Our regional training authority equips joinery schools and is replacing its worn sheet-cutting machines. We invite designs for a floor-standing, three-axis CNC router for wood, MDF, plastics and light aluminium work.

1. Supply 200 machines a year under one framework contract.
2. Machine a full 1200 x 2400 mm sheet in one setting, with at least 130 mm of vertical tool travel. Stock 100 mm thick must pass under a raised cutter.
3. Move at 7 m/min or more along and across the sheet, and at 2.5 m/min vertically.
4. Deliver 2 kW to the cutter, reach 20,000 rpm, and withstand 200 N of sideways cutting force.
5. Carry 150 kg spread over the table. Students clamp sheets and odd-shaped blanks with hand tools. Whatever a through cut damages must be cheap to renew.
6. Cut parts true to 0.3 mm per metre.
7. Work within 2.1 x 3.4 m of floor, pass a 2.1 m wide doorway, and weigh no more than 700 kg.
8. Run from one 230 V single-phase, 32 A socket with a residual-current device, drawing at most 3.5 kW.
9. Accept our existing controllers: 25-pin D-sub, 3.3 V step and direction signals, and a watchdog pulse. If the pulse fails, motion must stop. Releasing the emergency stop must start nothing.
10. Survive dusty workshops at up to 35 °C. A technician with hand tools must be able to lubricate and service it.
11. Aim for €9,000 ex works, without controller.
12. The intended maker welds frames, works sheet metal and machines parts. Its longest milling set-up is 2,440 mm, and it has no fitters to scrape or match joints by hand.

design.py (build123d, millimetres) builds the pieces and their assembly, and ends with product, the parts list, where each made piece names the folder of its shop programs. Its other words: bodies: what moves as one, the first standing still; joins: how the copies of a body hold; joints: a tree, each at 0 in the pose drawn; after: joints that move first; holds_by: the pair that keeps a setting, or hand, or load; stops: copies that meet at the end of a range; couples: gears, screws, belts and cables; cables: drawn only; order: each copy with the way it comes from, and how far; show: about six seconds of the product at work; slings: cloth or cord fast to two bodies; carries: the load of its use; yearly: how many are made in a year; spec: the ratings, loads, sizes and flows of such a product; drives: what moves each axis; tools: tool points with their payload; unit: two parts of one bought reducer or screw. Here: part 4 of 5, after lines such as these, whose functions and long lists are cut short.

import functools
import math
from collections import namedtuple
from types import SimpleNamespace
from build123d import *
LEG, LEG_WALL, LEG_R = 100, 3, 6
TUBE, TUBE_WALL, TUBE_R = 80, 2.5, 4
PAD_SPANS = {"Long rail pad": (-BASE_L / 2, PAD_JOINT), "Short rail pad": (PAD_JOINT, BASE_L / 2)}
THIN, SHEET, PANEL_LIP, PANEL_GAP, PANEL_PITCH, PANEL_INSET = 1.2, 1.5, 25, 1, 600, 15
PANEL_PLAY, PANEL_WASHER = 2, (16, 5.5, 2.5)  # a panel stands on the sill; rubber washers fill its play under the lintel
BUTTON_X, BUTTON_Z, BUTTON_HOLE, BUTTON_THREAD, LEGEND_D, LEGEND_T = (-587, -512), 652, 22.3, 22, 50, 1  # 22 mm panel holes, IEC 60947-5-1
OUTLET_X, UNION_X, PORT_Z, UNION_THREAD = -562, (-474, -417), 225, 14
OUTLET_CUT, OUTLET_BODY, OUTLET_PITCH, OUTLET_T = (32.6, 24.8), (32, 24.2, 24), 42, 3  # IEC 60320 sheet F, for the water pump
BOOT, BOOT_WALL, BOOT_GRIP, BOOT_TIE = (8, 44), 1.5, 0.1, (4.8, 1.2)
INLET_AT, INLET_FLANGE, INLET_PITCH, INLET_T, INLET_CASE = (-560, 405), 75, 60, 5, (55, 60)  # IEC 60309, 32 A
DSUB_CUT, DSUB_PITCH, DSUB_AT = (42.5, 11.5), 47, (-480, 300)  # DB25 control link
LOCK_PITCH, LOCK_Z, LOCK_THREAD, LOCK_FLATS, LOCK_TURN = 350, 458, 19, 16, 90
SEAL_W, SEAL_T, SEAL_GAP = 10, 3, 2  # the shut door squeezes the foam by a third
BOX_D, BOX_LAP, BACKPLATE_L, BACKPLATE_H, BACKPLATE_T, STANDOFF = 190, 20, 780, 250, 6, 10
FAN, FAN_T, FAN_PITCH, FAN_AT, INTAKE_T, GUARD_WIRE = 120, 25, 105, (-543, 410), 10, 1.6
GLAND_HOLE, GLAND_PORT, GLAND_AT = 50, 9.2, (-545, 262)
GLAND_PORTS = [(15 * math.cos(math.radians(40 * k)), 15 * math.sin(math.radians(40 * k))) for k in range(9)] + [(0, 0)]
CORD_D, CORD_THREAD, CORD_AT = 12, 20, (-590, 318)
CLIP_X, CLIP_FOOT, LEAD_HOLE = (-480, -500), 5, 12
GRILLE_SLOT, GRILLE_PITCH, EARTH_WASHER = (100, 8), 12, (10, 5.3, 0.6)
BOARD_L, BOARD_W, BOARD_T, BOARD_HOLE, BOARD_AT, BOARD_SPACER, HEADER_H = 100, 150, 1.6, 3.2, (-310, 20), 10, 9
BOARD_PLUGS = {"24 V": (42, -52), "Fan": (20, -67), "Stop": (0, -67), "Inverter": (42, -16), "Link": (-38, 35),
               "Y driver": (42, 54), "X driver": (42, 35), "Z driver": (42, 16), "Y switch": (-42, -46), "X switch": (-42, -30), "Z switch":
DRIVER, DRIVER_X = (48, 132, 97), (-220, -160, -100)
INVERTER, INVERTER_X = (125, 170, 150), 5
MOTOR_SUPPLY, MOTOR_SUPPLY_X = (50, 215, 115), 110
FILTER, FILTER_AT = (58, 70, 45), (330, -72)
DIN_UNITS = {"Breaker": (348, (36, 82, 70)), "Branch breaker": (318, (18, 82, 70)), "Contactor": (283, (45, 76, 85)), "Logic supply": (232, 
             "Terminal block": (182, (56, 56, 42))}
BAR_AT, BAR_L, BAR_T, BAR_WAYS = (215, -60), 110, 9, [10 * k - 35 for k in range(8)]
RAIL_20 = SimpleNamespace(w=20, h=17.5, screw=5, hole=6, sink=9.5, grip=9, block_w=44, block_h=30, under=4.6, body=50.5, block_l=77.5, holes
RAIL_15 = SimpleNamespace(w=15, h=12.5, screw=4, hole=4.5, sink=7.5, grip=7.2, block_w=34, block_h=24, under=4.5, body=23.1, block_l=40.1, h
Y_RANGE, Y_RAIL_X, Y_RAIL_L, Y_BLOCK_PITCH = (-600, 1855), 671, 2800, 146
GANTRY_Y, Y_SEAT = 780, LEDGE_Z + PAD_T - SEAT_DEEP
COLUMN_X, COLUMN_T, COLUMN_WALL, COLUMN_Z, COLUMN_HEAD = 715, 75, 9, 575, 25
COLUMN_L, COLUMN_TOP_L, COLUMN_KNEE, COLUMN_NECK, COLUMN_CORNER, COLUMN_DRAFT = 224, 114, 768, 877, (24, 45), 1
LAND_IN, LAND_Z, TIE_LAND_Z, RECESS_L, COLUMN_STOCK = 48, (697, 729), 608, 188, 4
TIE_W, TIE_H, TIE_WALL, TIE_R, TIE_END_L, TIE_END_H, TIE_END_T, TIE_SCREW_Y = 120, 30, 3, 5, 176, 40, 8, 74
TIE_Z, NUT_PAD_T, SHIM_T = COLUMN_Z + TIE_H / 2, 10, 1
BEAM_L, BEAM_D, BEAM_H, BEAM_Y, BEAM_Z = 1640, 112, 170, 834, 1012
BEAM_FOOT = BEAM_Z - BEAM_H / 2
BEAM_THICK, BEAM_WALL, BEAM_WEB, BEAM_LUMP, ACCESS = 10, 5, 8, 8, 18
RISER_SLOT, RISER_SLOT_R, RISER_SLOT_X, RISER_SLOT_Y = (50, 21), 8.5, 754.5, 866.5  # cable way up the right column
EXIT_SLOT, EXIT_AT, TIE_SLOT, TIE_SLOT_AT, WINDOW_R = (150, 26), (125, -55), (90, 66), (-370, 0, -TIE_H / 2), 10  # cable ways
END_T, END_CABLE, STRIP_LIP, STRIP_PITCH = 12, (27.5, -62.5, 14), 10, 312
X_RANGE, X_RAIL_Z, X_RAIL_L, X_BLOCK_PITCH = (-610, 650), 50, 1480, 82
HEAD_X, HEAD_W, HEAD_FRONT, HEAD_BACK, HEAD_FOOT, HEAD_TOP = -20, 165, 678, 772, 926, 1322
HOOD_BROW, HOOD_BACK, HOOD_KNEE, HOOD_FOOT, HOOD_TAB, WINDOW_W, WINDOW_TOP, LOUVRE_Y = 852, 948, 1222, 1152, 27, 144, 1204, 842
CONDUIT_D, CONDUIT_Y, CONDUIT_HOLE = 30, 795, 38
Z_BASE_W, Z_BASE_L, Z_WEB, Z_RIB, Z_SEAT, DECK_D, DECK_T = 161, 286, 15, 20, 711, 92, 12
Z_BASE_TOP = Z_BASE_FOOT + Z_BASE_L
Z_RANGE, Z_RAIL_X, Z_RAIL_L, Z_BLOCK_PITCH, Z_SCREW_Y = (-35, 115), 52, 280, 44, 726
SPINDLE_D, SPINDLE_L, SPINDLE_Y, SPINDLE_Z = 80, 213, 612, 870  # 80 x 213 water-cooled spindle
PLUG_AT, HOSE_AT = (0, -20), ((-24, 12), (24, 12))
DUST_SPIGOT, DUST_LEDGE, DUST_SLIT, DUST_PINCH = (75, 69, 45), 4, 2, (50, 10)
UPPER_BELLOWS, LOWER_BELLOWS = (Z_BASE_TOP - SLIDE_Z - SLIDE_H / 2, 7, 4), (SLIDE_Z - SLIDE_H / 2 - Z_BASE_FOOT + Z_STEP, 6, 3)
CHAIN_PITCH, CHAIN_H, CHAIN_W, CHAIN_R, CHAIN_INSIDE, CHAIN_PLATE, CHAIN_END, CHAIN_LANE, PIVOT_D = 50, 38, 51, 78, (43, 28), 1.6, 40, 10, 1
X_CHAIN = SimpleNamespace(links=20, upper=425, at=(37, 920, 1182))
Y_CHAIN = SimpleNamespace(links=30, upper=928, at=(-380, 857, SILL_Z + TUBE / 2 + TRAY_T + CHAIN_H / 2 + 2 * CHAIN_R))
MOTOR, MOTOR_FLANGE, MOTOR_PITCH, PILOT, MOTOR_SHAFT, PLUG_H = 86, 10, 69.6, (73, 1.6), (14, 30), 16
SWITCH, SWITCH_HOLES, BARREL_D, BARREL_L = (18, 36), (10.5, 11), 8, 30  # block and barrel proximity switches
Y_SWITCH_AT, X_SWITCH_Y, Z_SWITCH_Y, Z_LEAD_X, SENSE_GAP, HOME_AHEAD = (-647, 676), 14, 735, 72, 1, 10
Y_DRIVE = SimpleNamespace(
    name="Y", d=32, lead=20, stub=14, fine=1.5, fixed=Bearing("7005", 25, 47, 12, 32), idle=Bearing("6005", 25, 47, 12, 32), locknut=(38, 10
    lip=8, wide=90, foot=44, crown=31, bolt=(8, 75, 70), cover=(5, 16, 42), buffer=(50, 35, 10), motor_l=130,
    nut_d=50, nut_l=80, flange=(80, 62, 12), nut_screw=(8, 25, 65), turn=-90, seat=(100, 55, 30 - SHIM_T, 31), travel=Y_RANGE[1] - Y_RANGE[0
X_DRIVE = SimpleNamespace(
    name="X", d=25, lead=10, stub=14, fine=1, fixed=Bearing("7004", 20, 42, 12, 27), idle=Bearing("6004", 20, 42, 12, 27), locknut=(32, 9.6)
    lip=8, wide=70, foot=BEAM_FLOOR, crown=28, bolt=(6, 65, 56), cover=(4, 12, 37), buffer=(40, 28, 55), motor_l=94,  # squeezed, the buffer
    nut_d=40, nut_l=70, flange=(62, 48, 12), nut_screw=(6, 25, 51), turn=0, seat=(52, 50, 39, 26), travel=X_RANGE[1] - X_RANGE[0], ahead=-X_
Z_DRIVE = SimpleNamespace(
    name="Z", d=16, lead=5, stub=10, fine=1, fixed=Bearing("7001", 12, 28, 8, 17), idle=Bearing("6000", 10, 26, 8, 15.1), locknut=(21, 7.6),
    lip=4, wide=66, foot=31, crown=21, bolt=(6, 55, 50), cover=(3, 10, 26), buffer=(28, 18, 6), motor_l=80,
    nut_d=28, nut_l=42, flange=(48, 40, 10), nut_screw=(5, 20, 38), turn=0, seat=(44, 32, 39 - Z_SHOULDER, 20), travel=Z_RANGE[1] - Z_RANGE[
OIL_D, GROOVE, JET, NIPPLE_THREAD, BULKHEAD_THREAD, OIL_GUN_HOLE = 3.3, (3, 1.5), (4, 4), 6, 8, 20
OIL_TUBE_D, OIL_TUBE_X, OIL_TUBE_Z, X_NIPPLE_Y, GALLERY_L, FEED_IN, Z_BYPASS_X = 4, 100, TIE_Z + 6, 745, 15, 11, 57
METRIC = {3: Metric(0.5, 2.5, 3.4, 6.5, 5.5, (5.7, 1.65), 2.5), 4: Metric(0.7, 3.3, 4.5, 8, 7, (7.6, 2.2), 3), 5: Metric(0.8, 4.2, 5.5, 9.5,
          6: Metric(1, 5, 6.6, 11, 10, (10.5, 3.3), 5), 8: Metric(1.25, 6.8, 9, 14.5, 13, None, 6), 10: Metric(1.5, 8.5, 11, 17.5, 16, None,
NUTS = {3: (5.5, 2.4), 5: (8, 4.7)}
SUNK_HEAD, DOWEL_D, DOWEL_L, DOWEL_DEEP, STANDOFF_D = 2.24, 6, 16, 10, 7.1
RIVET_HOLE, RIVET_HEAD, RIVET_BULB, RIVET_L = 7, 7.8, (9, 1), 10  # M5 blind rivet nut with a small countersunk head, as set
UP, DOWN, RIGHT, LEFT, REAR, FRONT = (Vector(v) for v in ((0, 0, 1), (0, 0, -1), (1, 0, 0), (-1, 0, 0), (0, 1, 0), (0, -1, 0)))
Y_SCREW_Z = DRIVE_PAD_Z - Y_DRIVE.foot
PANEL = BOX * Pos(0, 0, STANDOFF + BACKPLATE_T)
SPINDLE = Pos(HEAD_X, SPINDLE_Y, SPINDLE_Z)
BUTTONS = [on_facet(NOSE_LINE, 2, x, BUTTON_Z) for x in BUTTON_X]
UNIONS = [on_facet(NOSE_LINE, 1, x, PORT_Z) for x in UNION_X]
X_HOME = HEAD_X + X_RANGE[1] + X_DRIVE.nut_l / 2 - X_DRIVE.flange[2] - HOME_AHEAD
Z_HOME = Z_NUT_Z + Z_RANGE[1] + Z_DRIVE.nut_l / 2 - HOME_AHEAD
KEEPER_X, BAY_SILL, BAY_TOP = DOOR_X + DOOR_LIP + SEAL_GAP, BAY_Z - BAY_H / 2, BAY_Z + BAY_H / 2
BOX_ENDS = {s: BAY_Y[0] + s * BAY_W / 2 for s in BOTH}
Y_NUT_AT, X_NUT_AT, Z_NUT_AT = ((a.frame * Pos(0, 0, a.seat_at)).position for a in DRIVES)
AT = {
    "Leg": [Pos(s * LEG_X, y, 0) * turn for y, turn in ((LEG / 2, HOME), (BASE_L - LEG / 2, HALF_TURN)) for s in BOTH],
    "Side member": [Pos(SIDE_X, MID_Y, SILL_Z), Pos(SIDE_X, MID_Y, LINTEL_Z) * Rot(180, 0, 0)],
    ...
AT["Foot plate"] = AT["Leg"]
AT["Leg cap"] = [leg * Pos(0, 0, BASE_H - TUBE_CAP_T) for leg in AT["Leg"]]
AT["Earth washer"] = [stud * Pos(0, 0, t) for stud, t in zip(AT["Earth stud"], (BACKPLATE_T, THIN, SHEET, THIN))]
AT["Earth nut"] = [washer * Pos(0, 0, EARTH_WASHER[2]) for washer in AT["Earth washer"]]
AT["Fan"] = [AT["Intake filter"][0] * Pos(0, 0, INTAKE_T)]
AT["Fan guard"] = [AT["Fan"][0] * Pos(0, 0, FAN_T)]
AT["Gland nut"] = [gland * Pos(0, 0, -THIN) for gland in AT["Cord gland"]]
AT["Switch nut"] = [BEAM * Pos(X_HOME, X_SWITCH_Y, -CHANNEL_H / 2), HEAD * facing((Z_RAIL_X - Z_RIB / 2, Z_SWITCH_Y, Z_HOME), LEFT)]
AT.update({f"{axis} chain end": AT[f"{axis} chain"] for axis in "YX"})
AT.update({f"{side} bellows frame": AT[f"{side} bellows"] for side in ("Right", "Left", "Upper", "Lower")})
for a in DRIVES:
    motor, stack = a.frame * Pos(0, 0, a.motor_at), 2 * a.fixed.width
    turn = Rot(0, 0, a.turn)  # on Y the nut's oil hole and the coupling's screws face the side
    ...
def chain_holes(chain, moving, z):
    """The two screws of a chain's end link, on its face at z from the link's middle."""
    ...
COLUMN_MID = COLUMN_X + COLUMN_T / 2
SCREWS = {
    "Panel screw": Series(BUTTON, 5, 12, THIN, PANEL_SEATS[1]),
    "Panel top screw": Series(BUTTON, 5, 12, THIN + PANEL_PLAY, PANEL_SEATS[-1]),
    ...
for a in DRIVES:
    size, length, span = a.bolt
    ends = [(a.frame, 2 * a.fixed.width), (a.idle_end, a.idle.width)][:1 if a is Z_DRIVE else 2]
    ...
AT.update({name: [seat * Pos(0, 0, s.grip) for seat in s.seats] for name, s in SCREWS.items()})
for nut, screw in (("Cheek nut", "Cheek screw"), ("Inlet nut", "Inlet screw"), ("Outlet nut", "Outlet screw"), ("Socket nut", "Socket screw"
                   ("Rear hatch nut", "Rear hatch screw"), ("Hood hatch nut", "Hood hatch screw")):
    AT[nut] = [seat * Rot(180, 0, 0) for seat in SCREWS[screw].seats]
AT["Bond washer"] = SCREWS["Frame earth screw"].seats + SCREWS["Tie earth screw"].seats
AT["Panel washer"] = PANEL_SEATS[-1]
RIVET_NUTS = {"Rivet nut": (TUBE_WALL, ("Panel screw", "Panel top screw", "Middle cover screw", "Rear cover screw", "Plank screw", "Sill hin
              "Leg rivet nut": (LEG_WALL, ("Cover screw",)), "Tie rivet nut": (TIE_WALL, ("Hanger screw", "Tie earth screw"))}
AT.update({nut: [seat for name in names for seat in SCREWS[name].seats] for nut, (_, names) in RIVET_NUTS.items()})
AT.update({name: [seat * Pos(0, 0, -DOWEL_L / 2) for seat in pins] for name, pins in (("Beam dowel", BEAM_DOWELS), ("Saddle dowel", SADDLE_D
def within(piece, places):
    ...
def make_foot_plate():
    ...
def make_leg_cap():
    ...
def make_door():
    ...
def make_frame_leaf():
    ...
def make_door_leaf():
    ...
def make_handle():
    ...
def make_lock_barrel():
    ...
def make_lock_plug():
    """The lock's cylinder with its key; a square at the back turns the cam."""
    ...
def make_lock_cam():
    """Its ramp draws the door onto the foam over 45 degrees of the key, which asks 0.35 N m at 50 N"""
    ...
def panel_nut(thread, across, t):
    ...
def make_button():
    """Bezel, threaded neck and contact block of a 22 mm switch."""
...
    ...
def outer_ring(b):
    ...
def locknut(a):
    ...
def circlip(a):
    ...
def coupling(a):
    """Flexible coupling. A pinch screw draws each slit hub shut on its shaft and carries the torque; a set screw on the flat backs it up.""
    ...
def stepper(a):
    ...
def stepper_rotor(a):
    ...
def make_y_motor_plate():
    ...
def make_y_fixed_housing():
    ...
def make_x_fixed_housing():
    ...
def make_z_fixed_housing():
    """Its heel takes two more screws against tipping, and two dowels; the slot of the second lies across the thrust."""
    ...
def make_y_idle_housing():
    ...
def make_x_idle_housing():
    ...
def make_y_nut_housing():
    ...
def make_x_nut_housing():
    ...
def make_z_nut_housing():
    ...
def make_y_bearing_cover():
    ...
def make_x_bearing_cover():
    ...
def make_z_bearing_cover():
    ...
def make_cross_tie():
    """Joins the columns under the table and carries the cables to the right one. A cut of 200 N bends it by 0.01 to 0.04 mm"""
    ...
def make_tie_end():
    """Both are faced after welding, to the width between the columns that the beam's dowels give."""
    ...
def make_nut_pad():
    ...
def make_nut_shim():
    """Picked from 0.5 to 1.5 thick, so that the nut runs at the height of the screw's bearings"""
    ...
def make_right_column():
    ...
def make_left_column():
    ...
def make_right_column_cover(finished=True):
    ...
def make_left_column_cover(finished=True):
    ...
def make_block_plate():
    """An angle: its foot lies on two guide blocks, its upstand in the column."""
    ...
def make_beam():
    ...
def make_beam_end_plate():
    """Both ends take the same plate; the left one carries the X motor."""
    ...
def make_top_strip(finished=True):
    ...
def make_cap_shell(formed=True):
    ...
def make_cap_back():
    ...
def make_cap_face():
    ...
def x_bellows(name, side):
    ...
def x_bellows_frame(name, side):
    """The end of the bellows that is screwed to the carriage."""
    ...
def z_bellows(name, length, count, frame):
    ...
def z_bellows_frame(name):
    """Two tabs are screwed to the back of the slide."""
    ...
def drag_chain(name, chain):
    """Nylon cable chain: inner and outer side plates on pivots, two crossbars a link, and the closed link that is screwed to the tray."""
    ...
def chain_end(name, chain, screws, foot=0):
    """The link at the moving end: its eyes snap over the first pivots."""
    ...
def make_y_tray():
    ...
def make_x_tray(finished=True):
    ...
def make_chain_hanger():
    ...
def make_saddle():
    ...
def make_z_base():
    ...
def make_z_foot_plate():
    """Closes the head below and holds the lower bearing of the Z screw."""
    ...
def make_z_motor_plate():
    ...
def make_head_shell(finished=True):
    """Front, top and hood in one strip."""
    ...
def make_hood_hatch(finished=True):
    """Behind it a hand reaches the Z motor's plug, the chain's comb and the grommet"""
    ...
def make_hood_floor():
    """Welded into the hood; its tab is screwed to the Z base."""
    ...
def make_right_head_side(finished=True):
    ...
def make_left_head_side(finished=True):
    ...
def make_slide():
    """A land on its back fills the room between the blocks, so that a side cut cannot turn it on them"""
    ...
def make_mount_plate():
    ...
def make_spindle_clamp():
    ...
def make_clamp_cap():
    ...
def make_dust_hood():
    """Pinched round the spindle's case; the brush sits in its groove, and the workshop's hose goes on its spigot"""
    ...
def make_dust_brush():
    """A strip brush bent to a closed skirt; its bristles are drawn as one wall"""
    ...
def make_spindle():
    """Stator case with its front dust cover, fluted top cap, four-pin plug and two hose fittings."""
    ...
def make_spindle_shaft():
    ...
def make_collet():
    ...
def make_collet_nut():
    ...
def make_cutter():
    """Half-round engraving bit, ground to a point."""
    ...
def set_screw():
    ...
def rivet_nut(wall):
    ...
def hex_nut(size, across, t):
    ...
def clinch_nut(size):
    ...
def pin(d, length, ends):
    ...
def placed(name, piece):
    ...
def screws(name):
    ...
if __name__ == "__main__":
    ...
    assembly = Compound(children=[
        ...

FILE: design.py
        *placed("Button nut", panel_nut(BUTTON_THREAD, 27, 5)),  # Button nut
        *placed("Start button", make_button()),  # Start button
        *placed("Start cap", make_start_cap()),  # Start cap
        *placed("Stop button", make_button()),  # Stop button
        *placed("Stop mushroom", make_stop_mushroom()),  # Stop mushroom
        *placed("Mains inlet", make_mains_inlet()),  # Mains inlet
        *placed("Pump outlet", make_pump_outlet()),  # Pump outlet
        *placed("Outlet boot", make_outlet_boot()),  # Outlet boot
        *placed("Boot clamp", make_boot_clamp()),  # Boot clamp
        *placed("Hose union", make_hose_union()),  # Hose union
        *placed("Union nut", panel_nut(UNION_THREAD, 17, 4)),  # Union nut
        *placed("Door", make_door()),  # Door
        *placed("Frame leaf", make_frame_leaf()),  # Frame leaf
        *placed("Door leaf", make_door_leaf()),  # Door leaf
        *placed("Handle", make_handle()),  # Handle
        *placed("Lock barrel", make_lock_barrel()),  # Lock barrel
        *placed("Lock plug", make_lock_plug()),  # Lock plug
        *placed("Lock nut", panel_nut(LOCK_THREAD, 23, 3)),  # Lock nut
        *placed("Lock cam", make_lock_cam()),  # Lock cam
        *placed("Electrical box", make_electrical_box()),  # Electrical box
        *placed("Box end", make_box_end()),  # Box end
        *placed("Backplate", make_backplate()),  # Backplate
        *placed("Box standoff", ring(STANDOFF_D, 5, STANDOFF)),  # Box standoff
        *placed("Box gland", make_box_gland()),  # Box gland
        *placed("Cord gland", make_cord_gland()),  # Cord gland
        *placed("Gland nut", panel_nut(CORD_THREAD, 24, 5)),  # Gland nut
        *placed("Intake filter", make_intake_filter()),  # Intake filter
        *placed("Dust filter", make_dust_filter()),  # Dust filter
        *placed("Cable clip", cable_clip(8)),  # Cable clip
        *placed("Cord clip", cable_clip(CORD_D)),  # Cord clip
        *placed("Fan", make_fan()),  # Fan
        *placed("Stepper driver", make_stepper_driver()),  # Stepper driver
        *placed("Inverter", make_inverter()),  # Inverter
        *placed("Motor supply", make_motor_supply()),  # Motor supply
        *placed("Mains filter", make_mains_filter()),  # Mains filter
        *placed("DIN rail", make_din_rail()),  # DIN rail
        *placed("Breaker", din_unit("Breaker")),  # Breaker
        *placed("Branch breaker", din_unit("Branch breaker")),  # Branch breaker
        *placed("Contactor", din_unit("Contactor")),  # Contactor
        *placed("Logic supply", din_unit("Logic supply")),  # Logic supply
        *placed("Terminal block", din_unit("Terminal block")),  # Terminal block
        *placed("Earth bar", make_earth_bar()),  # Earth bar
        *placed("Board spacer", make_board_spacer()),  # Board spacer
        *placed("Interface board", make_interface_board()),  # Interface board
        *placed("Earth stud", pin(5, 16, 1)),  # Earth stud
        *placed("Y rail", rail(RAIL_20, Y_RAIL_L)),  # Y rail
        *placed("Y block", guide_block(RAIL_20, nipple=True)),  # Y block
        *placed("Y nipple", nipple(NIPPLE_THREAD, 5.5)),  # Y nipple
        *placed("Y oil fitting", make_oil_fitting()),  # Y oil fitting
        *placed("Column nipple", make_column_nipple()),  # Column nipple
        *placed("Y motor plate", make_y_motor_plate()),  # Y motor plate
        *placed("Y tray", make_y_tray()),  # Y tray
        *placed("Y chain", drag_chain("Y chain", Y_CHAIN)),  # Y chain
        *placed("Chain hanger", make_chain_hanger()),  # Chain hanger
        *placed("Cross tie", make_cross_tie()),  # Cross tie
        *placed("Edge trim", make_edge_trim()),  # Edge trim
        *placed("Tie end", make_tie_end()),  # Tie end
        *placed("Nut pad", make_nut_pad()),  # Nut pad
        *placed("Nut shim", make_nut_shim()),  # Nut shim
        *placed("Right column", make_right_column()),  # Right column
        *placed("Left column", make_left_column()),  # Left column
        *placed("Right column cover", make_right_column_cover()),  # Right column cover
        *placed("Left column cover", make_left_column_cover()),  # Left column cover
        *placed("Column grommet", grommet(LEAD_HOLE, 5, THIN)),  # Column grommet
        *placed("Block plate", make_block_plate()),  # Block plate
        *placed("Y switch", make_y_switch()),  # Y switch
        *placed("Beam", make_beam()),  # Beam
        *placed("Top strip", make_top_strip()),  # Top strip
        *placed("Beam end plate", make_beam_end_plate()),  # Beam end plate
        *placed("Cap shell", make_cap_shell()),  # Cap shell
        *placed("Cap face", make_cap_face()),  # Cap face
        *placed("Cap back", make_cap_back()),  # Cap back
        *placed("X rail", rail(RAIL_20, X_RAIL_L)),  # X rail
        *placed("X block", guide_block(RAIL_20)),  # X block
        *placed("X switch", barrel_switch()),  # X switch
        *placed("X tray", make_x_tray()),  # X tray
        *placed("X chain", drag_chain("X chain", X_CHAIN)),  # X chain
        *placed("Right bellows", x_bellows("Right bellows", 1)),  # Right bellows
        *placed("Left bellows", x_bellows("Left bellows", -1)),  # Left bellows
        *placed("Saddle", make_saddle()),  # Saddle
        *placed("X jet", make_jet()),  # X jet
        *placed("X nipple", nipple(NIPPLE_THREAD, 5.5)),  # X nipple
        *placed("Z base", make_z_base()),  # Z base
        *placed("Z foot plate", make_z_foot_plate()),  # Z foot plate
        *placed("Z motor plate", make_z_motor_plate()),  # Z motor plate
        *placed("Z rail", rail(RAIL_15, Z_RAIL_L)),  # Z rail
        *placed("Z block", guide_block(RAIL_15)),  # Z block
        *placed("Z switch", barrel_switch()),  # Z switch
        *placed("Head shell", make_head_shell()),  # Head shell
        *placed("Hood floor", make_hood_floor()),  # Hood floor
        *placed("Right head side", make_right_head_side()),  # Right head side
        *placed("Left head side", make_left_head_side()),  # Left head side
        *placed("Head grommet", grommet(CONDUIT_HOLE, CONDUIT_D + 2, SHEET)),  # Head grommet
        *placed("Hood hatch", make_hood_hatch()),  # Hood hatch
        *placed("Slide", make_slide()),  # Slide
        *placed("Z jet", make_jet()),  # Z jet
        *placed("Z nipple", nipple(NIPPLE_THREAD, 5.5)),  # Z nipple
        *placed("Upper bellows", z_bellows("Upper bellows", *UPPER_BELLOWS)),  # Upper bellows
        *placed("Lower bellows", z_bellows("Lower bellows", *LOWER_BELLOWS)),  # Lower bellows

        *placed("Mount plate", make_mount_plate()),  # Mount plate
        *placed("Spindle clamp", make_spindle_clamp()),  # Spindle clamp
        *placed("Clamp cap", make_clamp_cap()),  # Clamp cap
        *placed("Dust hood", make_dust_hood()),  # Dust hood
        *placed("Dust spigot", ring(*DUST_SPIGOT)),  # Dust spigot
        *placed("Dust brush", make_dust_brush()),  # Dust brush
        *placed("Spindle", make_spindle()),  # Spindle
        *placed("Spindle shaft", make_spindle_shaft()),  # Spindle shaft
        *placed("Collet", make_collet()),  # Collet
        *placed("Collet nut", make_collet_nut()),  # Collet nut
        *placed("Cutter", make_cutter()),  # Cutter
        *placed("Foot plate", make_foot_plate()),  # Foot plate
        *placed("Leg cap", make_leg_cap()),  # Leg cap
        *placed("Earth washer", ring(*EARTH_WASHER)),  # Earth washer
        *placed("Earth nut", hex_nut(5, *NUTS[5])),  # Earth nut
        *placed("Fan guard", make_fan_guard()),  # Fan guard
        *placed("Switch nut", hex_nut(BARREL_D, 13, 4)),  # Switch nut
        *placed("Y chain end", chain_end("Y chain end", Y_CHAIN, "Hanger chain screw")),  # Y chain end
        *placed("X chain end", chain_end("X chain end", X_CHAIN, "Hood chain screw", HOOD_FOOT + SHEET - X_CHAIN.at[2])),  # X chain end
        *placed("Right bellows frame", x_bellows_frame("Right bellows frame", 1)),  # Right bellows frame
        *placed("Left bellows frame", x_bellows_frame("Left bellows frame", -1)),  # Left bellows frame
        *placed("Upper bellows frame", z_bellows_frame("Upper bellows frame")),  # Upper bellows frame
        *placed("Lower bellows frame", z_bellows_frame("Lower bellows frame")),  # Lower bellows frame
        *placed("Y ball screw", ball_screw(Y_DRIVE)),  # Y ball screw
        *placed("Y ball nut", ball_nut(Y_DRIVE)),  # Y ball nut
        *placed("Y nut housing", make_y_nut_housing()),  # Y nut housing
        *placed("Y fixed housing", make_y_fixed_housing()),  # Y fixed housing
        *placed("Y bearing cover", make_y_bearing_cover()),  # Y bearing cover
        *placed("Y locknut", locknut(Y_DRIVE)),  # Y locknut
        *placed("Y thrust inner ring", inner_ring(Y_DRIVE.fixed)),  # Y thrust inner ring
        *placed("Y thrust outer ring", outer_ring(Y_DRIVE.fixed)),  # Y thrust outer ring
        *placed("Y idle housing", make_y_idle_housing()),  # Y idle housing
        *placed("Y idle inner ring", inner_ring(Y_DRIVE.idle)),  # Y idle inner ring
        *placed("Y idle outer ring", outer_ring(Y_DRIVE.idle)),  # Y idle outer ring
        *placed("Y circlip", circlip(Y_DRIVE)),  # Y circlip
        *placed("Y buffer", ring(*Y_DRIVE.buffer)),  # Y buffer
        *placed("Y coupling", coupling(Y_DRIVE)),  # Y coupling
        *placed("Y set screw", set_screw()),  # Y set screw
        *placed("Y motor", stepper(Y_DRIVE)),  # Y motor
        *placed("Y rotor", stepper_rotor(Y_DRIVE)),  # Y rotor
        *placed("X ball screw", ball_screw(X_DRIVE)),  # X ball screw
        *placed("X ball nut", ball_nut(X_DRIVE)),  # X ball nut
        *placed("X nut housing", make_x_nut_housing()),  # X nut housing
        *placed("X fixed housing", make_x_fixed_housing()),  # X fixed housing
        *placed("X bearing cover", make_x_bearing_cover()),  # X bearing cover
        *placed("X locknut", locknut(X_DRIVE)),  # X locknut
        *placed("X thrust inner ring", inner_ring(X_DRIVE.fixed)),  # X thrust inner ring
        *placed("X thrust outer ring", outer_ring(X_DRIVE.fixed)),  # X thrust outer ring
        *placed("X idle housing", make_x_idle_housing()),  # X idle housing
        *placed("X idle inner ring", inner_ring(X_DRIVE.idle)),  # X idle inner ring
        *placed("X idle outer ring", outer_ring(X_DRIVE.idle)),  # X idle outer ring
        *placed("X circlip", circlip(X_DRIVE)),  # X circlip
        *placed("X buffer", ring(*X_DRIVE.buffer)),  # X buffer
        *placed("X coupling", coupling(X_DRIVE)),  # X coupling
        *placed("X set screw", set_screw()),  # X set screw
        *placed("X motor", stepper(X_DRIVE)),  # X motor
        *placed("X rotor", stepper_rotor(X_DRIVE)),  # X rotor
        *placed("Z ball screw", ball_screw(Z_DRIVE)),  # Z ball screw
        *placed("Z ball nut", ball_nut(Z_DRIVE)),  # Z ball nut
        *placed("Z nut housing", make_z_nut_housing()),  # Z nut housing
        *placed("Z fixed housing", make_z_fixed_housing()),  # Z fixed housing
        *placed("Z bearing cover", make_z_bearing_cover()),  # Z bearing cover
        *placed("Z locknut", locknut(Z_DRIVE)),  # Z locknut
        *placed("Z thrust inner ring", inner_ring(Z_DRIVE.fixed)),  # Z thrust inner ring
        *placed("Z thrust outer ring", outer_ring(Z_DRIVE.fixed)),  # Z thrust outer ring
        *placed("Z idle inner ring", inner_ring(Z_DRIVE.idle)),  # Z idle inner ring
        *placed("Z idle outer ring", outer_ring(Z_DRIVE.idle)),  # Z idle outer ring
        *placed("Z circlip", circlip(Z_DRIVE)),  # Z circlip
        *placed("Z buffer", ring(*Z_DRIVE.buffer)),  # Z buffer
        *placed("Z coupling", coupling(Z_DRIVE)),  # Z coupling
        *placed("Z set screw", set_screw()),  # Z set screw
        *placed("Z motor", stepper(Z_DRIVE)),  # Z motor
        *placed("Z rotor", stepper_rotor(Z_DRIVE)),  # Z rotor
        *screws("Panel screw"),  # Panel screw
        *screws("Panel top screw"),  # Panel top screw
        *screws("Rear hatch screw"),  # Rear hatch screw
        *screws("Cover screw"),  # Cover screw
        *screws("Middle cover screw"),  # Middle cover screw
        *screws("Cheek screw"),  # Cheek screw
        *screws("Rear cover screw"),  # Rear cover screw
        *screws("Inlet screw"),  # Inlet screw
        *screws("Outlet screw"),  # Outlet screw
        *screws("Socket screw"),  # Socket screw
        *screws("Plank screw"),  # Plank screw
        *screws("Edge plank screw"),  # Edge plank screw
        *screws("Sill hinge screw"),  # Sill hinge screw
        *screws("Door hinge screw"),  # Door hinge screw
        *screws("Handle screw"),  # Handle screw
        *screws("Cam screw"),  # Cam screw
        *screws("Backplate screw"),  # Backplate screw
        *screws("Fan screw"),  # Fan screw
        *screws("Guard screw"),  # Guard screw
        *screws("Frame earth screw"),  # Frame earth screw
        *screws("Tie earth screw"),  # Tie earth screw
        *screws("Unit screw"),  # Unit screw
        *screws("DIN rail screw"),  # DIN rail screw
        *screws("Earth bar screw"),  # Earth bar screw
        *screws("Board screw"),  # Board screw
        *screws("Y rail screw"),  # Y rail screw
        *screws("Y block screw"),  # Y block screw
        *screws("Y plate screw"),  # Y plate screw
        *screws("Y seat screw"),  # Y seat screw
        *screws("Y target screw"),  # Y target screw
        *screws("Y switch screw"),  # Y switch screw
        *screws("Y tray screw"),  # Y tray screw
        *screws("Hanger screw"),  # Hanger screw
        *screws("Y chain screw"),  # Y chain screw
        *screws("Hanger chain screw"),  # Hanger chain screw
        *screws("Tie screw"),  # Tie screw
        *screws("Column screw"),  # Column screw
        *screws("Column cover screw"),  # Column cover screw
        *screws("Beam front screw"),  # Beam front screw
        *screws("Beam rear screw"),  # Beam rear screw
        *screws("End plate screw"),  # End plate screw
        *screws("Top strip screw"),  # Top strip screw
        *screws("Cap screw"),  # Cap screw
        *screws("X rail screw"),  # X rail screw
        *screws("X block screw"),  # X block screw
        *screws("X seat screw"),  # X seat screw
        *screws("X tray screw"),  # X tray screw
        *screws("X chain screw"),  # X chain screw
        *screws("Hood chain screw"),  # Hood chain screw
        *screws("Bellows end screw"),  # Bellows end screw
        *screws("Bellows head screw"),  # Bellows head screw
        *screws("Z base screw"),  # Z base screw
        *screws("Z foot screw"),  # Z foot screw
        *screws("Z deck screw"),  # Z deck screw
        *screws("Z rail screw"),  # Z rail screw
        *screws("Z block screw"),  # Z block screw
        *screws("Z seat screw"),  # Z seat screw
        *screws("Bellows tab screw"),  # Bellows tab screw
        *screws("Bellows top screw"),  # Bellows top screw
        *screws("Bellows foot screw"),  # Bellows foot screw
        *screws("Z heel screw"),  # Z heel screw
        *screws("Head screw"),  # Head screw
        *screws("Hood hatch screw"),  # Hood hatch screw
        *screws("Mount screw"),  # Mount screw
        *screws("Clamp foot screw"),  # Clamp foot screw
        *screws("Clamp screw"),  # Clamp screw
        *screws("Dust hood screw"),  # Dust hood screw
        *screws("Y housing screw"),  # Y housing screw
        *screws("Y cover screw"),  # Y cover screw
        *screws("Y nut screw"),  # Y nut screw
        *screws("Y motor screw"),  # Y motor screw
        *screws("Y pinch screw"),  # Y pinch screw
        *screws("X housing screw"),  # X housing screw
        *screws("X cover screw"),  # X cover screw
        *screws("X nut screw"),  # X nut screw
        *screws("X motor screw"),  # X motor screw
        *screws("X pinch screw"),  # X pinch screw
        *screws("Z housing screw"),  # Z housing screw
        *screws("Z cover screw"),  # Z cover screw
        *screws("Z nut screw"),  # Z nut screw
        *screws("Z motor screw"),  # Z motor screw
        *screws("Z pinch screw"),  # Z pinch screw
        *placed("Cheek nut", clinch_nut(6)),  # Cheek nut
        *placed("Rear hatch nut", clinch_nut(4)),  # Rear hatch nut
        *placed("Hood hatch nut", clinch_nut(4)),  # Hood hatch nut
        *placed("Inlet nut", hex_nut(5, *NUTS[5])),  # Inlet nut
        *placed("Outlet nut", hex_nut(3, *NUTS[3])),  # Outlet nut
        *placed("Socket nut", hex_nut(3, *NUTS[3])),  # Socket nut
        *placed("Hinge nut", hex_nut(5, *NUTS[5])),  # Hinge nut
        *placed("Bond washer", ring(*EARTH_WASHER)),  # Bond washer
        *placed("Rivet nut", rivet_nut(TUBE_WALL)),  # Rivet nut
        *placed("Leg rivet nut", rivet_nut(LEG_WALL)),  # Leg rivet nut
        *placed("Tie rivet nut", rivet_nut(TIE_WALL)),  # Tie rivet nut
        *placed("Beam dowel", pin(DOWEL_D, DOWEL_L, 2)),  # Beam dowel
        *placed("Saddle dowel", pin(DOWEL_D, DOWEL_L, 2)),  # Saddle dowel
        *placed("Heel dowel", pin(DOWEL_D, DOWEL_L, 2)),  # Heel dowel
    ])

# ---------------------------------------------------------------- cables and hoses but for the conduit


def route(d, finish, *runs):
    """A cable along corners, bent at each to a little over three diameters. A run is a body and the corners that it carries; a fourth number is a larger radius."""
    corners = [(body, Vector(tuple(c)[:3]), (*c, 3.1 * d)[3]) for body, *points in runs for c in points]
    ways = [(b[1] - a[1]).normalized() for a, b in zip(corners, corners[1:])]
    through = [(corners[0][0], corners[0][1], ways[0])]
    for (body, point, radius), coming, going in zip(corners[1:], ways, ways[1:]):
        reach = radius * math.tan(math.radians(coming.get_angle(going)) / 2)
        through += [(body, point - coming * reach, coming), (body, point + going * reach, going)] if reach > 1 else [(body, point, going)]
    through.append((corners[-1][0], corners[-1][1], ways[-1]))
    through = [a for a, b in zip(through, through[1:]) if (a[1] - b[1]).length > 2] + through[-1:]
    return {"d": d, "finish": finish, "through": [[body, [round(v, 1) for v in point], [round(v, 3) for v in way]] for body, point, way in through]}


def spot(place, x=0, y=0, z=0):
    return (place * Pos(x, y, z)).position


def terminal(name, x, y, copy=0):
    """A terminal on the front of a unit on the backplate, and the point before it where its wire turns."""
    sizes = {"Stepper driver": DRIVER, "Inverter": INVERTER, "Motor supply": MOTOR_SUPPLY, "Mains filter": FILTER, "Interface board": (0, 0, BOARD_T + HEADER_H), "Earth stud": (0, 0, 16),
             "Earth bar": (0, 0, BAR_T + 3)}
    depth = sizes[name][2] if name in sizes else DIN_UNITS[name][1][2] * (0.7 if abs(y) > 0.3 * DIN_UNITS[name][1][1] else 1)
    start = spot(AT[name][copy], x, y, depth)
    return [start, Vector(spot(PANEL, z=INVERTER[2] + 35).X, start.Y, start.Z)]


def wire(d, a, b, finish="grey rubber"):
    return route(d, finish, ("frame", *a, *b[::-1]))


def out_of_box(end, port):
    """Through a port of the rear (1) or front (-1) gland."""
    x, z = (middle + off for middle, off in zip(GLAND_AT, GLAND_PORTS[port]))
    return [Vector(x, BOX_ENDS[end] + end * way, z) for way in (-32, 32)]


def through_y_chain(row, rank):
    """Runs from the base through the Y chain to its moving end."""
    x, y, z = Y_CHAIN.at[0] + CHAIN_LANE * rank, Y_CHAIN.at[1], Y_CHAIN.at[2]
    r, fixed = CHAIN_R - 6 * row, y + chain_holes(Y_CHAIN, False, 0)[0][0]
    low, loop = z - CHAIN_R - r, y + Y_CHAIN.upper + r
    return [("frame", (x, fixed - 250, low + 30), (x, fixed - 120, low), (x, fixed, low), (x, loop, low, r), (x, loop, low + 2 * r, r)), ("gantry", (x, y + 20, low + 2 * r))]


def into_tie(row, rank, lane):
    x = Y_CHAIN.at[0] + CHAIN_LANE * rank
    return through_y_chain(row, rank) + [("gantry", (x, GANTRY_Y + lane, Y_CHAIN.at[2] - 6 * row), (x, GANTRY_Y + lane, TIE_Z + 3))]


def up_the_column(row, rank, lane):
    """Along the tie, up the right column and into the lower box of the beam."""
    x, y = COLUMN_MID + 2.5 + 9 * rank, RISER_SLOT_Y + 5 * row
    return into_tie(row, rank, lane) + [("gantry", (x, GANTRY_Y + lane, TIE_Z + 3), (x, GANTRY_Y + lane, COLUMN_KNEE), (x, y, COLUMN_NECK - 10), (x, y, BEAM_Z - 58.5 + 8 * rank))]


def into_hood(row, rank, lane):
    """Out of the back of the beam and through the X chain."""
    (x, y, z), level, r = X_CHAIN.at, BEAM_Z - 58.5 + 8 * rank, CHAIN_R + 6 * row
    y, low, loop, fixed = y + CHAIN_LANE * rank, z - CHAIN_R - r, x + X_CHAIN.upper + r, x + chain_holes(X_CHAIN, False, 0)[0][0]
    return up_the_column(row, rank, lane) + [
        ("gantry", (EXIT_AT[0] + 65, RISER_SLOT_Y + 5 * row, level), (EXIT_AT[0] - 65, y, level), (0, y, level), (0, y, low), (fixed, y, low), (loop, y, low, r), (loop, y, low + 2 * r, r)),
        ("carriage", (x + 20, y, low + 2 * r))]


ARCH = [(0, CONDUIT_Y, HEAD_TOP - 10, UP), (5, CONDUIT_Y - 10, HEAD_TOP + 58, (0.15, -0.4, 0.9)), (37, 720, HEAD_TOP + 98, (0.5, -0.86, 0)),
        (72, 655, HEAD_TOP + 30, (0.05, -0.35, -0.94)), (38, 622, HEAD_TOP - 62, (-0.45, -0.22, -0.86)), (2, 608, HEAD_TOP - 122, (-0.4, -0.15, -0.9))]


def over_the_head(dx=0, dy=0):
    """Points in the conduit's arch; its last two travel with the slide."""
    return [["carriage" if k < len(ARCH) - 2 else "slide", [HEAD_X + x + dx, y + dy * (1 - 2 * (k > 1)) * (k != 2), z - dy * (k == 2)], list(way)] for k, (x, y, z, way) in enumerate(ARCH)]


def to_spindle(d, finish, source, row, rank, lane, dx, dy, end):
    y, z = X_CHAIN.at[1] + CHAIN_LANE * rank, X_CHAIN.at[2] + 6 * row
    line = route(d, finish, ("frame", *source), *into_hood(row, rank, lane), ("carriage", (HEAD_X + dx, y, z), (HEAD_X + dx, CONDUIT_Y + dy, z), (HEAD_X + dx, CONDUIT_Y + dy, HEAD_TOP - 60)))
    line["through"] += over_the_head(dx, dy) + [["slide", list(spot(SPINDLE, *end)), list(DOWN)]]
    return line


def from_union(k, rank):
    x = Y_CHAIN.at[0] + CHAIN_LANE * rank
    return [spot(UNIONS[k], z=-20), spot(UNIONS[k], z=-45), (x, 120, 255)]


def from_button(k, side, port):
    inside, outside = out_of_box(-1, port)
    return [spot(BUTTONS[k], side, z=-42), spot(BUTTONS[k], side, z=-75), (BUTTON_X[k] + side, -50, 430), outside + FRONT * 64, outside, inside]


def through_cord_gland(end):
    return [spot(AT["Cord gland"][end < 0], z=z) for z in (65, -50)]


def earth(way):
    return terminal("Earth bar", BAR_WAYS[way], 0)


def under_head(name):
    """The way of an earth lead to its screw."""
    return [spot(AT[name][0], z=z) for z in (30, METRIC[5].button[1])]


def plug_of(a, x=0, y=0, z=0):
    return spot(AT[f"{a.name} motor"][0], (MOTOR + PLUG_H) / 2 + 1 + x, y, a.motor_l - 15 + z)


def board(plug):
    return terminal("Interface board", *BOARD_PLUGS[plug])


BLACK_LEAD, EARTH_LEAD, HOSE = "black rubber", "green plastic", "#e8431c plastic"
Y_SWITCH_END, X_SWITCH_END, Z_SWITCH_END = spot(AT["Y switch"][0], -SWITCH[1], 0, SWITCH[0] / 2), spot(AT["X switch"][0], z=BARREL_L), spot(AT["Z switch"][0], z=BARREL_L)
CLIP_Z, CORD_Z, CELL_Z, CORD_LANE = BAY_SILL + CLIP_FOOT + 4, BAY_SILL + CLIP_FOOT + CORD_D / 2, BEAM_FOOT + BEAM_THICK + 4.5, spot(PANEL, z=INVERTER[2] + 50).X

# Rails of the supply
#   230 V AC, 32 A, from a socket with a residual-current device: inlet - 3 x 4 mm2 cord - terminal block - C32 breaker - filter - terminal block. The plug is the isolator.
#     At full cut the inverter draws 2200 W / (0.85 x 0.96 x 0.65 x 230 V) = 18 A and the branch 4 A: 22 A. The inverter's current limit is set to the spindle's rated 8 A; at peak torque the total would be 31 A.
#   230 V AC behind two poles of the contactor: inverter (2.2 kW), in 4 mm2.
#   230 V AC, 10 A branch: C10 breaker to the logic supply and, behind the contactor's other two poles, to the motor supply and the pump outlet.
#   Earth: from the terminal block to the earth bar, and from there one lead each to backplate, inverter, frame, door, front cover, gantry and spindle.
#     The rear panel has its lead from the inlet's earth terminal. The pump outlet's 3 x 1 mm2 cord ends on the terminal block, and takes its earth there.
#   60 V DC, 10 A: motor supply to three drivers (7.2 A peak each, chopped).
#   24 V DC, 2.5 A: logic supply, ahead of the contactor, to the interface board, its 5 V converter, the home switches, the fan and the contactor's coil.
#     The start button latches the contactor; the stop button's first contact drops it.
# Loads and inputs
#   Y, X and Z motors (6 A a phase): drivers 1, 2 and 3, by 4 x 1 mm2 shielded cables. Spindle (8 A): inverter, by 3 x 1.5 mm2 shielded; its earth lead ends on the plug's fourth pin.
#   Drivers and inverter: step, direction, enable, run and speed pulses from the board. Home switches and the stop button's second contact: optocouplers on the board.
#   Control link: DB25 socket in the rear panel to the board, which passes step, enable and run only while the controller's watchdog pulses come and the stop is released.
#     The inverter is set not to start on a run signal that stands at power-up.
#   The fan blows filtered air into the sealed cabinet, so any leak runs outward: 260 W warm it by about 15 K.
#   Cooling water: front unions through both chains to the spindle and back, 15 m of 8 x 6 tube; an outside pump of 0.35 bar gives about 1.4 l/min.
# A cable of several cores is drawn to one terminal of each unit
CABLES = [
    route(CORD_D, BLACK_LEAD, ("frame", spot(AT["Mains inlet"][0], z=-INLET_CASE[1] - 15), spot(AT["Mains inlet"][0], z=-150), (CORD_AT[0], 2400, CORD_Z), (CORD_AT[0], 1300, CORD_Z), *through_cord_gland(1),
                               (CORD_LANE, 780, CORD_AT[1]), *terminal("Terminal block", -18, -22)[::-1])),
    wire(9, terminal("Terminal block", -18, 22), terminal("Breaker", 0, 33)), wire(9, terminal("Breaker", 0, -33), terminal("Mains filter", -8, -26)),
    wire(9, terminal("Mains filter", 8, -26), terminal("Terminal block", 0, -22)), wire(9, terminal("Terminal block", 0, 22), terminal("Contactor", -14, 31)),
    wire(9, terminal("Contactor", -14, -31), terminal("Inverter", 20, -62)), wire(6, terminal("Terminal block", 10, 22), terminal("Branch breaker", 0, 33)),
    wire(5, terminal("Branch breaker", -3, -33), terminal("Logic supply", 0, 37)), wire(6, terminal("Branch breaker", 3, -33), terminal("Contactor", 0, 31)),
    wire(6, terminal("Contactor", -3, -31), terminal("Motor supply", 0, -85)),
    route(7, BLACK_LEAD, ("frame", *[spot(AT["Pump outlet"][0], z=-z) for z in (OUTLET_BODY[2], BOOT[1] + 20)], *through_cord_gland(-1), *terminal("Terminal block", 10, -22)[::-1])),
    wire(6, terminal("Contactor", 4, -31), terminal("Terminal block", 20, 22)),
    *[wire(5, terminal("Motor supply", 0, -50 + 14 * k), terminal("Stepper driver", 0, -25, k), "red plastic") for k in range(3)],
    wire(4, terminal("Logic supply", -6, -37), board("24 V"), "red plastic"), wire(4, terminal("Logic supply", 6, -37), terminal("Contactor", 18, 31), "red plastic"),
    *[wire(4, board(f"{axis} driver"), terminal("Stepper driver", 0, 45 - 12 * k, k)) for k, axis in enumerate("YXZ")],
    wire(4, board("Inverter"), terminal("Inverter", -20, -50)),
    *[route(2, finish, ("frame", *[spot(AT["Interface board"][0], BOARD_PLUGS["Fan"][0] + s * 1.75, BOARD_PLUGS["Fan"][1], z) for z in (BOARD_T, 50)],
                        *[spot(AT["Fan"][0], 40 + s * 1.75, -56, FAN_T + z) for z in (35, 0)])) for s, finish in zip((-1, 1), ("red plastic", BLACK_LEAD))],
    route(5, BLACK_LEAD, ("frame", *from_button(0, 0, 4), *terminal("Contactor", 14, -31)[::-1])),
    route(5, BLACK_LEAD, ("frame", *from_button(1, -4, 2), *terminal("Contactor", 12, 31)[::-1])),
    route(4, BLACK_LEAD, ("frame", *from_button(1, 4, 1), spot(PANEL, 250, -110, INVERTER[2] + 35), *board("Stop")[::-1])),
    wire(4, terminal("Terminal block", 20, -22), earth(4), EARTH_LEAD), wire(4, earth(7), terminal("Earth stud", 0, 0), EARTH_LEAD), wire(4, earth(2), terminal("Inverter", 28, -70), EARTH_LEAD),
    route(4, EARTH_LEAD, ("frame", *earth(3), *under_head("Frame earth screw"))),
    route(4, EARTH_LEAD, ("frame", *[spot(AT["Mains inlet"][0], -20, z=-INLET_CASE[1] - z) for z in (0, 30)], *[spot(AT["Earth stud"][3], z=z) for z in (INLET_CASE[1] + 30, 16)])),
    route(3, EARTH_LEAD, ("frame", *earth(5), spot(AT["Earth stud"][1], z=60) + Vector(40, 0, -25)), ("door", spot(AT["Earth stud"][1], z=40), spot(AT["Earth stud"][1], z=16))),
    route(3, EARTH_LEAD, ("frame", *earth(6), *out_of_box(-1, 9), (GLAND_AT[0], 25, GLAND_AT[1]), (GLAND_AT[0], -40, 360), spot(AT["Earth stud"][2], z=40), spot(AT["Earth stud"][2], z=16))),
    route(3, EARTH_LEAD, ("frame", *earth(1), spot(PANEL, -300, -110, INVERTER[2] + 35), *out_of_box(1, 7)), *through_y_chain(0, -1),
          ("gantry", (Y_CHAIN.at[0] - 10, GANTRY_Y + 20, Y_CHAIN.at[2]), (Y_CHAIN.at[0] - 50, GANTRY_Y + 20, 480), under_head("Tie earth screw")[0] + DOWN * 60, *under_head("Tie earth screw"))),
    route(8, "grey rubber", ("frame", *board("Link"), *out_of_box(1, 6), (CLIP_X[0], 1100, CLIP_Z), (CLIP_X[0], 2600, CLIP_Z), (DSUB_AT[0], 2740, DSUB_AT[1]), spot(AT["Control socket"][0], z=-9))),
    route(7, BLACK_LEAD, ("frame", *terminal("Stepper driver", 0, -50, 0), *out_of_box(1, 5), (CLIP_X[1], 1100, CLIP_Z), (CLIP_X[1], 2500, CLIP_Z), (CLIP_X[1], 2715, 260), (plug_of(Y_DRIVE, 40).X, 2715, 260), plug_of(Y_DRIVE, 40, 0, -160), plug_of(Y_DRIVE, 0, 0, -50), plug_of(Y_DRIVE, z=-9))),
    route(7, BLACK_LEAD, ("frame", *terminal("Stepper driver", 0, -50, 1), *out_of_box(1, 9)), *up_the_column(-1, -0.5, -12.5),
          ("gantry", (-BEAM_L / 2 - END_T - 12, BEAM_Y + END_CABLE[0], BEAM_Z + END_CABLE[1]), plug_of(X_DRIVE, z=-28), plug_of(X_DRIVE, z=-9))),
    route(7, BLACK_LEAD, ("frame", *terminal("Stepper driver", 0, -50, 2), *out_of_box(1, 8)), *into_hood(-1, 0.5, -4.5),
          ("carriage", (plug_of(Z_DRIVE).X, X_CHAIN.at[1] + 5, X_CHAIN.at[2] - 6), (plug_of(Z_DRIVE).X, 860, 1200), plug_of(Z_DRIVE, y=-70), plug_of(Z_DRIVE, y=-PLUG_H / 2))),
    route(4, BLACK_LEAD, ("frame", *board("Y switch"), *out_of_box(1, 4)), *into_tie(-1, -1.5, -29),
          ("gantry", (-COLUMN_MID, GANTRY_Y - 29, TIE_Z + 3), (-COLUMN_MID, GANTRY_Y - 29, 650), (-COLUMN_MID, GANTRY_Y, 700), (-COLUMN_MID, GANTRY_Y, LAND_Z[1] + 24), (Y_SWITCH_END.X - 13, GANTRY_Y, LAND_Z[1] + 24),
           Y_SWITCH_END + Vector(-13, 50, 0), Y_SWITCH_END + Vector(-13, 0, 0), Y_SWITCH_END)),
    route(4, BLACK_LEAD, ("frame", *board("X switch"), *out_of_box(1, 3)), *up_the_column(1, -1.5, -24)[:-1],
          ("gantry", *up_the_column(1, -1.5, -24)[-1][1:-1], (COLUMN_MID - 11, RISER_SLOT_Y + 5, CELL_Z), (X_HOME + 60, RISER_SLOT_Y + 5, CELL_Z), (X_HOME + 30, X_SWITCH_END.Y, CELL_Z), (X_HOME, X_SWITCH_END.Y, CELL_Z), X_SWITCH_END)),
    route(4, BLACK_LEAD, ("frame", *board("Z switch"), *out_of_box(1, 2)), *into_hood(1, -0.5, -19),
          ("carriage", (0, X_CHAIN.at[1] - 5, X_CHAIN.at[2] + 6), (0, 850, X_CHAIN.at[2] + 6), (HEAD_X + Z_LEAD_X, Z_SWITCH_Y + 60, Z_BASE_TOP + 40), (HEAD_X + Z_LEAD_X, Z_SWITCH_Y, Z_BASE_TOP + 40),
           (HEAD_X + Z_LEAD_X, Z_SWITCH_Y, Z_HOME), Z_SWITCH_END)),
    to_spindle(9, BLACK_LEAD, terminal("Inverter", 0, -70) + [spot(PANEL, -280, -80, INVERTER[2] + 35)] + out_of_box(1, 0), -1, 1.5, 22.5, 0, -6, (*PLUG_AT, SPINDLE_L + 52)),
    to_spindle(3, EARTH_LEAD, earth(0) + [spot(PANEL, -300, -100, INVERTER[2] + 35)] + out_of_box(1, 1), 0, 1, 28.5, 9, -4, (PLUG_AT[0] + 4, PLUG_AT[1] + 4, SPINDLE_L + 52)),
    to_spindle(8, HOSE, from_union(0, 0.5), 1, 0.5, 4, -5.5, 5, (*HOSE_AT[0], SPINDLE_L + 22)),
    to_spindle(8, HOSE, from_union(1, 1.5), 1, 1.5, 13, 5.5, 5, (*HOSE_AT[1], SPINDLE_L + 22)),
    route(OIL_TUBE_D, "white plastic", ("gantry", spot(AT["Column nipple"][0], z=-COLUMN_WALL - 5), (OIL_TUBE_X, Y_NUT_AT.Y, OIL_TUBE_Z), (OIL_TUBE_X, Y_NUT_AT.Y, Y_SCREW_Z), spot(AT["Y oil fitting"][0], z=15))),
    {"d": CONDUIT_D, "finish": "#8d8788 plastic", "through": over_the_head()},
]

# ---------------------------------------------------------------- pieces

WHITE, RED, SATIN = "#e2e4de paint", "#c21a1f paint", "aluminium"
STEEL, MILD, ZINC, ALLOY, PROFILE = "mild steel S235", "steel DC01", "galvanised steel DX51D", "aluminium 6061-T6", "aluminium 6063-T6"
MADE = [
    (STEEL, WHITE, ["Leg", "Foot plate", "Leg cap", "Side member", "Door sill", "Door lintel", "Post", "Front member", "Rear sill", "Rear lintel", "Cross member", "Door keeper", "Door jamb", "Riser", "Girder foot",
                    "Right girder", "Left girder", "Girder cap", *PAD_SPANS, "Bearer", "Rear bearer", "Drive pad", "Idle pad", "Cross tie", "Tie end", "Nut pad"]),
    (ALLOY, WHITE, ["Block plate"]),
    (MILD, RED, ["Side panel", "Rear panel", "Rear cover", "Front cover", "Right cheek", "Left cheek", "Door", "Right column cover", "Left column cover", "Cap shell", "Cap face", "Cap back",
                 "Head shell", "Hood floor", "Right head side", "Left head side", "X tray", "Rear hatch", "Hood hatch"]),
    (MILD, WHITE, ["Top strip", "Y tray", "Chain hanger", "Electrical box", "Box end"]),
    (ZINC, "zinc steel", ["Nut shim"]),
    ("aluminium 5052-H32", SATIN, ["Backplate"]),
    ("aluminium A356", WHITE, ["Right column", "Left column"]),
    (PROFILE, SATIN, ["Table plank", "Beam"]),
    (PROFILE, "#1c1c1e anodised aluminium", ["Z base"]),
    (ALLOY, SATIN, ["Y motor plate", "Beam end plate", "Saddle", "Z foot plate", "Z motor plate", "Slide", "Mount plate", "Spindle clamp", "Clamp cap", "Dust hood", "Y nut housing", "X nut housing", "Z nut housing"]),
    (STEEL, "blackened steel", ["Y fixed housing", "X fixed housing", "Z fixed housing", "Y idle housing", "X idle housing", "Y bearing cover", "X bearing cover", "Z bearing cover"]),
    ("PVC", "#4b4548 plastic", ["Facing strip"]),
    ("FR4", "green", ["Interface board"]),
]


def bought(what, finish, material, grams=None, threads=()):
    return {"bought": what, "finish": finish, "material": material} | ({"grams": grams} if grams else {}) | ({"threads": list(threads)} if threads else {})


def thread(male, d, pitch, start, end):
    return {"male": male, "d": d, "pitch": pitch, "from": [round(v, 3) for v in start], "to": [round(v, 3) for v in end]}


def axial(male, d, pitch, z0, z1):
    return [thread(male, d, pitch, (0, 0, z0), (0, 0, z1))]


def taken(piece, name, depth, *numbers):
    """The tapped holes of a bought unit, for these screws of a series."""
    s = SCREWS[name]
    return [thread(False, s.size, METRIC[s.size].pitch, spot(seat), spot(seat, z=-depth)) for seat in within(piece, [s.seats[k - 1] for k in numbers] or s.seats)]


PIECES = {name: {"folder": name.lower().replace(" ", "_"), "material": material, "finish": finish} for material, finish, names in MADE for name in names}
for name, place, t in (("Beam", AT["Switch nut"][0], BEAM_WALL), ("Z base", AT["Switch nut"][1], Z_RIB), ("Right column", AT["Column nipple"][0], COLUMN_WALL)):
    PIECES[name]["threads"] = [thread(False, BARREL_D, 1, spot(seat), spot(seat, z=-t)) for seat in within(name, [place])]
PIECES |= {name: {"bought": f"{s.head} M{s.size}x{s.length}", "finish": "zinc steel" if name == "Outlet screw" else "blackened steel"} for name, s in SCREWS.items()}
PIECES |= {name: bought("blind rivet nut M5, small countersunk head", "zinc steel", "steel", threads=axial(False, 5, METRIC[5].pitch, -wall - RIVET_BULB[1], -RIVET_L)) | {"set": True}
           for name, (wall, _) in RIVET_NUTS.items()}
PIECES |= {
    "Cheek nut": {"bought": "CLINCH M6"}, **{name: {"bought": "CLINCH M4"} for name in ("Rear hatch nut", "Hood hatch nut")},
    **{name: {"bought": "ISO4032 M3"} for name in ("Outlet nut", "Socket nut")}, **{name: {"bought": "ISO4032 M5"} for name in ("Inlet nut", "Hinge nut", "Earth nut")},
    "Panel washer": bought("self-adhesive rubber washer {} x {} x {}".format(*PANEL_WASHER), "black rubber", "rubber EPDM"),
    **{name: bought("toothed lock washer DIN 6798 A 5.3", "zinc steel", "spring steel") for name in ("Earth washer", "Bond washer")},
    "Earth stud": {"bought": "STUD M5x16"}, "Box standoff": {"bought": f"STANDOFF M5x{STANDOFF}"}, "Switch nut": {"bought": "ISO4035 M8x1"},
    **{name: {"bought": f"ISO2338 {DOWEL_D}x{DOWEL_L}"} for name in ("Beam dowel", "Saddle dowel", "Heel dowel")},
    **{f"{axis} nipple": bought("lubricating nipple DIN 71412 A, M6", "zinc steel", "steel", threads=axial(True, NIPPLE_THREAD, 1, 0, -5.5)) for axis in "YXZ"},
    **{f"{axis} jet": bought("metering jet M4 x 4, bore 0.5", "brass", "brass", threads=axial(True, JET[0], METRIC[JET[0]].pitch, 0, -JET[1])) for axis in "XZ"},
    "Column nipple": bought("bulkhead lubricating nipple M8 x 1 for 4 mm tube", "zinc steel", "steel", threads=axial(True, BULKHEAD_THREAD, 1, 0, -COLUMN_WALL - 5)),
    "Y oil fitting": bought("push-in fitting M6 for 4 mm tube", "brass", "brass", threads=axial(True, NIPPLE_THREAD, 1, 0, -5.5)),
    "Legend ring": bought("legend ring for 22 mm buttons", "#f0c010 plastic", "ABS"),
    "Button nut": bought("fixing nut M22 x 1", "black plastic", "PA6", threads=axial(False, BUTTON_THREAD, 1, 0, -5)),
    "Start button": bought("push button 22 mm, normally open, 230 V 3 A", "chrome", "zinc", 45, axial(True, BUTTON_THREAD, 1, 0, -16)),
    "Start cap": bought("push button 22 mm, normally open, 230 V 3 A", "#12c050 plastic", "PC", 5),
    "Stop button": bought("emergency stop switch 22 mm, latching, two normally closed contacts, 230 V 3 A", "black plastic", "PA6", 55, axial(True, BUTTON_THREAD, 1, 0, -16)),
    "Stop mushroom": bought("emergency stop switch 22 mm, latching, two normally closed contacts, 230 V 3 A", "#e02424 plastic", "PC", 15),
    "Mains inlet": bought("mains inlet IEC 60309, 2P+E, 250 V 32 A, with terminal case and cord gland", "#2058b0 plastic", "PA6 V0", 230),
    "Pump outlet": bought("appliance outlet IEC 60320 F, 250 V 10 A", "black plastic", "PA6 V0", 15),
    "Outlet boot": bought("insulating boot for an IEC 60320 outlet", "black rubber", "TPE"),
    "Boot clamp": bought(f"cable tie {BOOT_TIE[0]} x 200", "black plastic", "PA6"),
    "Control socket": bought("D-sub socket DB25", "zinc steel", "steel", 15),
    "Hose union": bought("bulkhead push-in union for 8 mm tube", "brass", "brass", 30, axial(True, UNION_THREAD, 1, 0, -20)),
    "Union nut": bought("bulkhead nut M14 x 1", "brass", "brass", threads=axial(False, UNION_THREAD, 1, 0, -4)),

    **{name: bought("friction hinge 50 x 50, 2.5 N m", "black paint", "zinc") for name in ("Frame leaf", "Door leaf")},  # the door's 4 N m cannot drop it
    "Door seal": bought(f"self-adhesive foam strip {SEAL_W} x {SEAL_T}, laid as a closed frame", "black foam", "foam"),
    "Handle": bought("bridge handle, 120 mm centres, with brass inserts", "black plastic", "PA6-GF30", 70, taken("Handle", "Handle screw", 13)),
    "Lock barrel": bought("quarter-turn cam lock with key", "chrome", "zinc", 35, axial(True, LOCK_THREAD, 1, 0, -20)),
    "Lock plug": bought("quarter-turn cam lock with key", "nickel", "brass", 25, taken("Lock plug", "Cam screw", 10, 1)),
    "Lock nut": bought("lock nut M19 x 1", "zinc steel", "steel", threads=axial(False, LOCK_THREAD, 1, 0, -3)),
    "Lock cam": bought("ramped cam for a cam lock", "zinc steel", "steel"),
    "Box gland": bought("snap-in cable gland plate 50, ten ports with strain relief", "grey rubber", "TPE"), "Head grommet": bought("open grommet 38 x 32", "black rubber", "rubber"),
    "Column grommet": bought("open grommet 12 x 5", "black rubber", "rubber"), "Edge trim": bought("rubber edge trim for 3 mm sheet", "black rubber", "rubber"),
    "Cord gland": bought("cable gland M20 x 1.5 for 6 to 12 mm", "grey plastic", "PA6", threads=axial(True, CORD_THREAD, 1.5, 0, -9)),
    "Gland nut": bought("gland nut M20 x 1.5", "grey plastic", "PA6", threads=axial(False, CORD_THREAD, 1.5, 0, -5)),
    "Cable clip": bought("self-adhesive cable clip for 8 mm", "white plastic", "PA6"), "Cord clip": bought(f"self-adhesive cable clip for {CORD_D} mm", "white plastic", "PA6"),
    "Intake filter": bought("fan filter cassette 120 with a pull-out G3 mat", "black plastic", "ABS V0"),
    "Earth bar": bought("earth terminal bar, eight ways, 63 A", "brass", "brass"),
    "Fan": bought("fan 120 x 25, 24 V 3 W", "black plastic", "PBT-GF30", 160, taken("Fan", "Fan screw", FAN_T / 2) + taken("Fan", "Guard screw", FAN_T / 2)),
    "Fan guard": bought("wire finger guard 120", "chrome", "steel"), "Dust filter": bought("dust filter 120 with a magnet frame", "black plastic", "PVC"),
    "Stepper driver": bought("stepper driver 24 to 80 V, 7.2 A", "#202428 paint", "aluminium", 600),
    "Inverter": bought("spindle inverter 230 V 2.2 kW, 400 Hz", "#d0d0cc plastic", "ABS V0", 1800),
    "Motor supply": bought("enclosed power supply 230 V to 60 V 10 A", "aluminium", "aluminium", 1300),
    "Mains filter": bought("mains filter 250 V 32 A", "nickel", "steel", 350),
    "DIN rail": bought("top-hat rail 35 x 7.5", "zinc steel", "steel"),
    "Breaker": bought("two-pole circuit breaker 230 V C32", "white plastic", "PA6 V0", 220),
    "Branch breaker": bought("circuit breaker 1P+N 230 V C10", "white plastic", "PA6 V0", 120),
    "Contactor": bought("four-pole contactor 32 A with 24 V coil and latching contact", "#505458 plastic", "PA6 V0", 425),
    "Logic supply": bought("rail power supply 230 V to 24 V 2.5 A", "#3060a0 plastic", "PC V0", 330),
    "Terminal block": bought("rail terminal block, nine ways, 41 A", "grey plastic", "PA6 V0", 120),
    "Board spacer": bought("hexagon spacer M3 x 10, male and female", "brass", "brass", threads=axial(True, 3, 0.5, 0, -5) + axial(False, 3, 0.5, BOARD_SPACER, BOARD_SPACER - 7)),
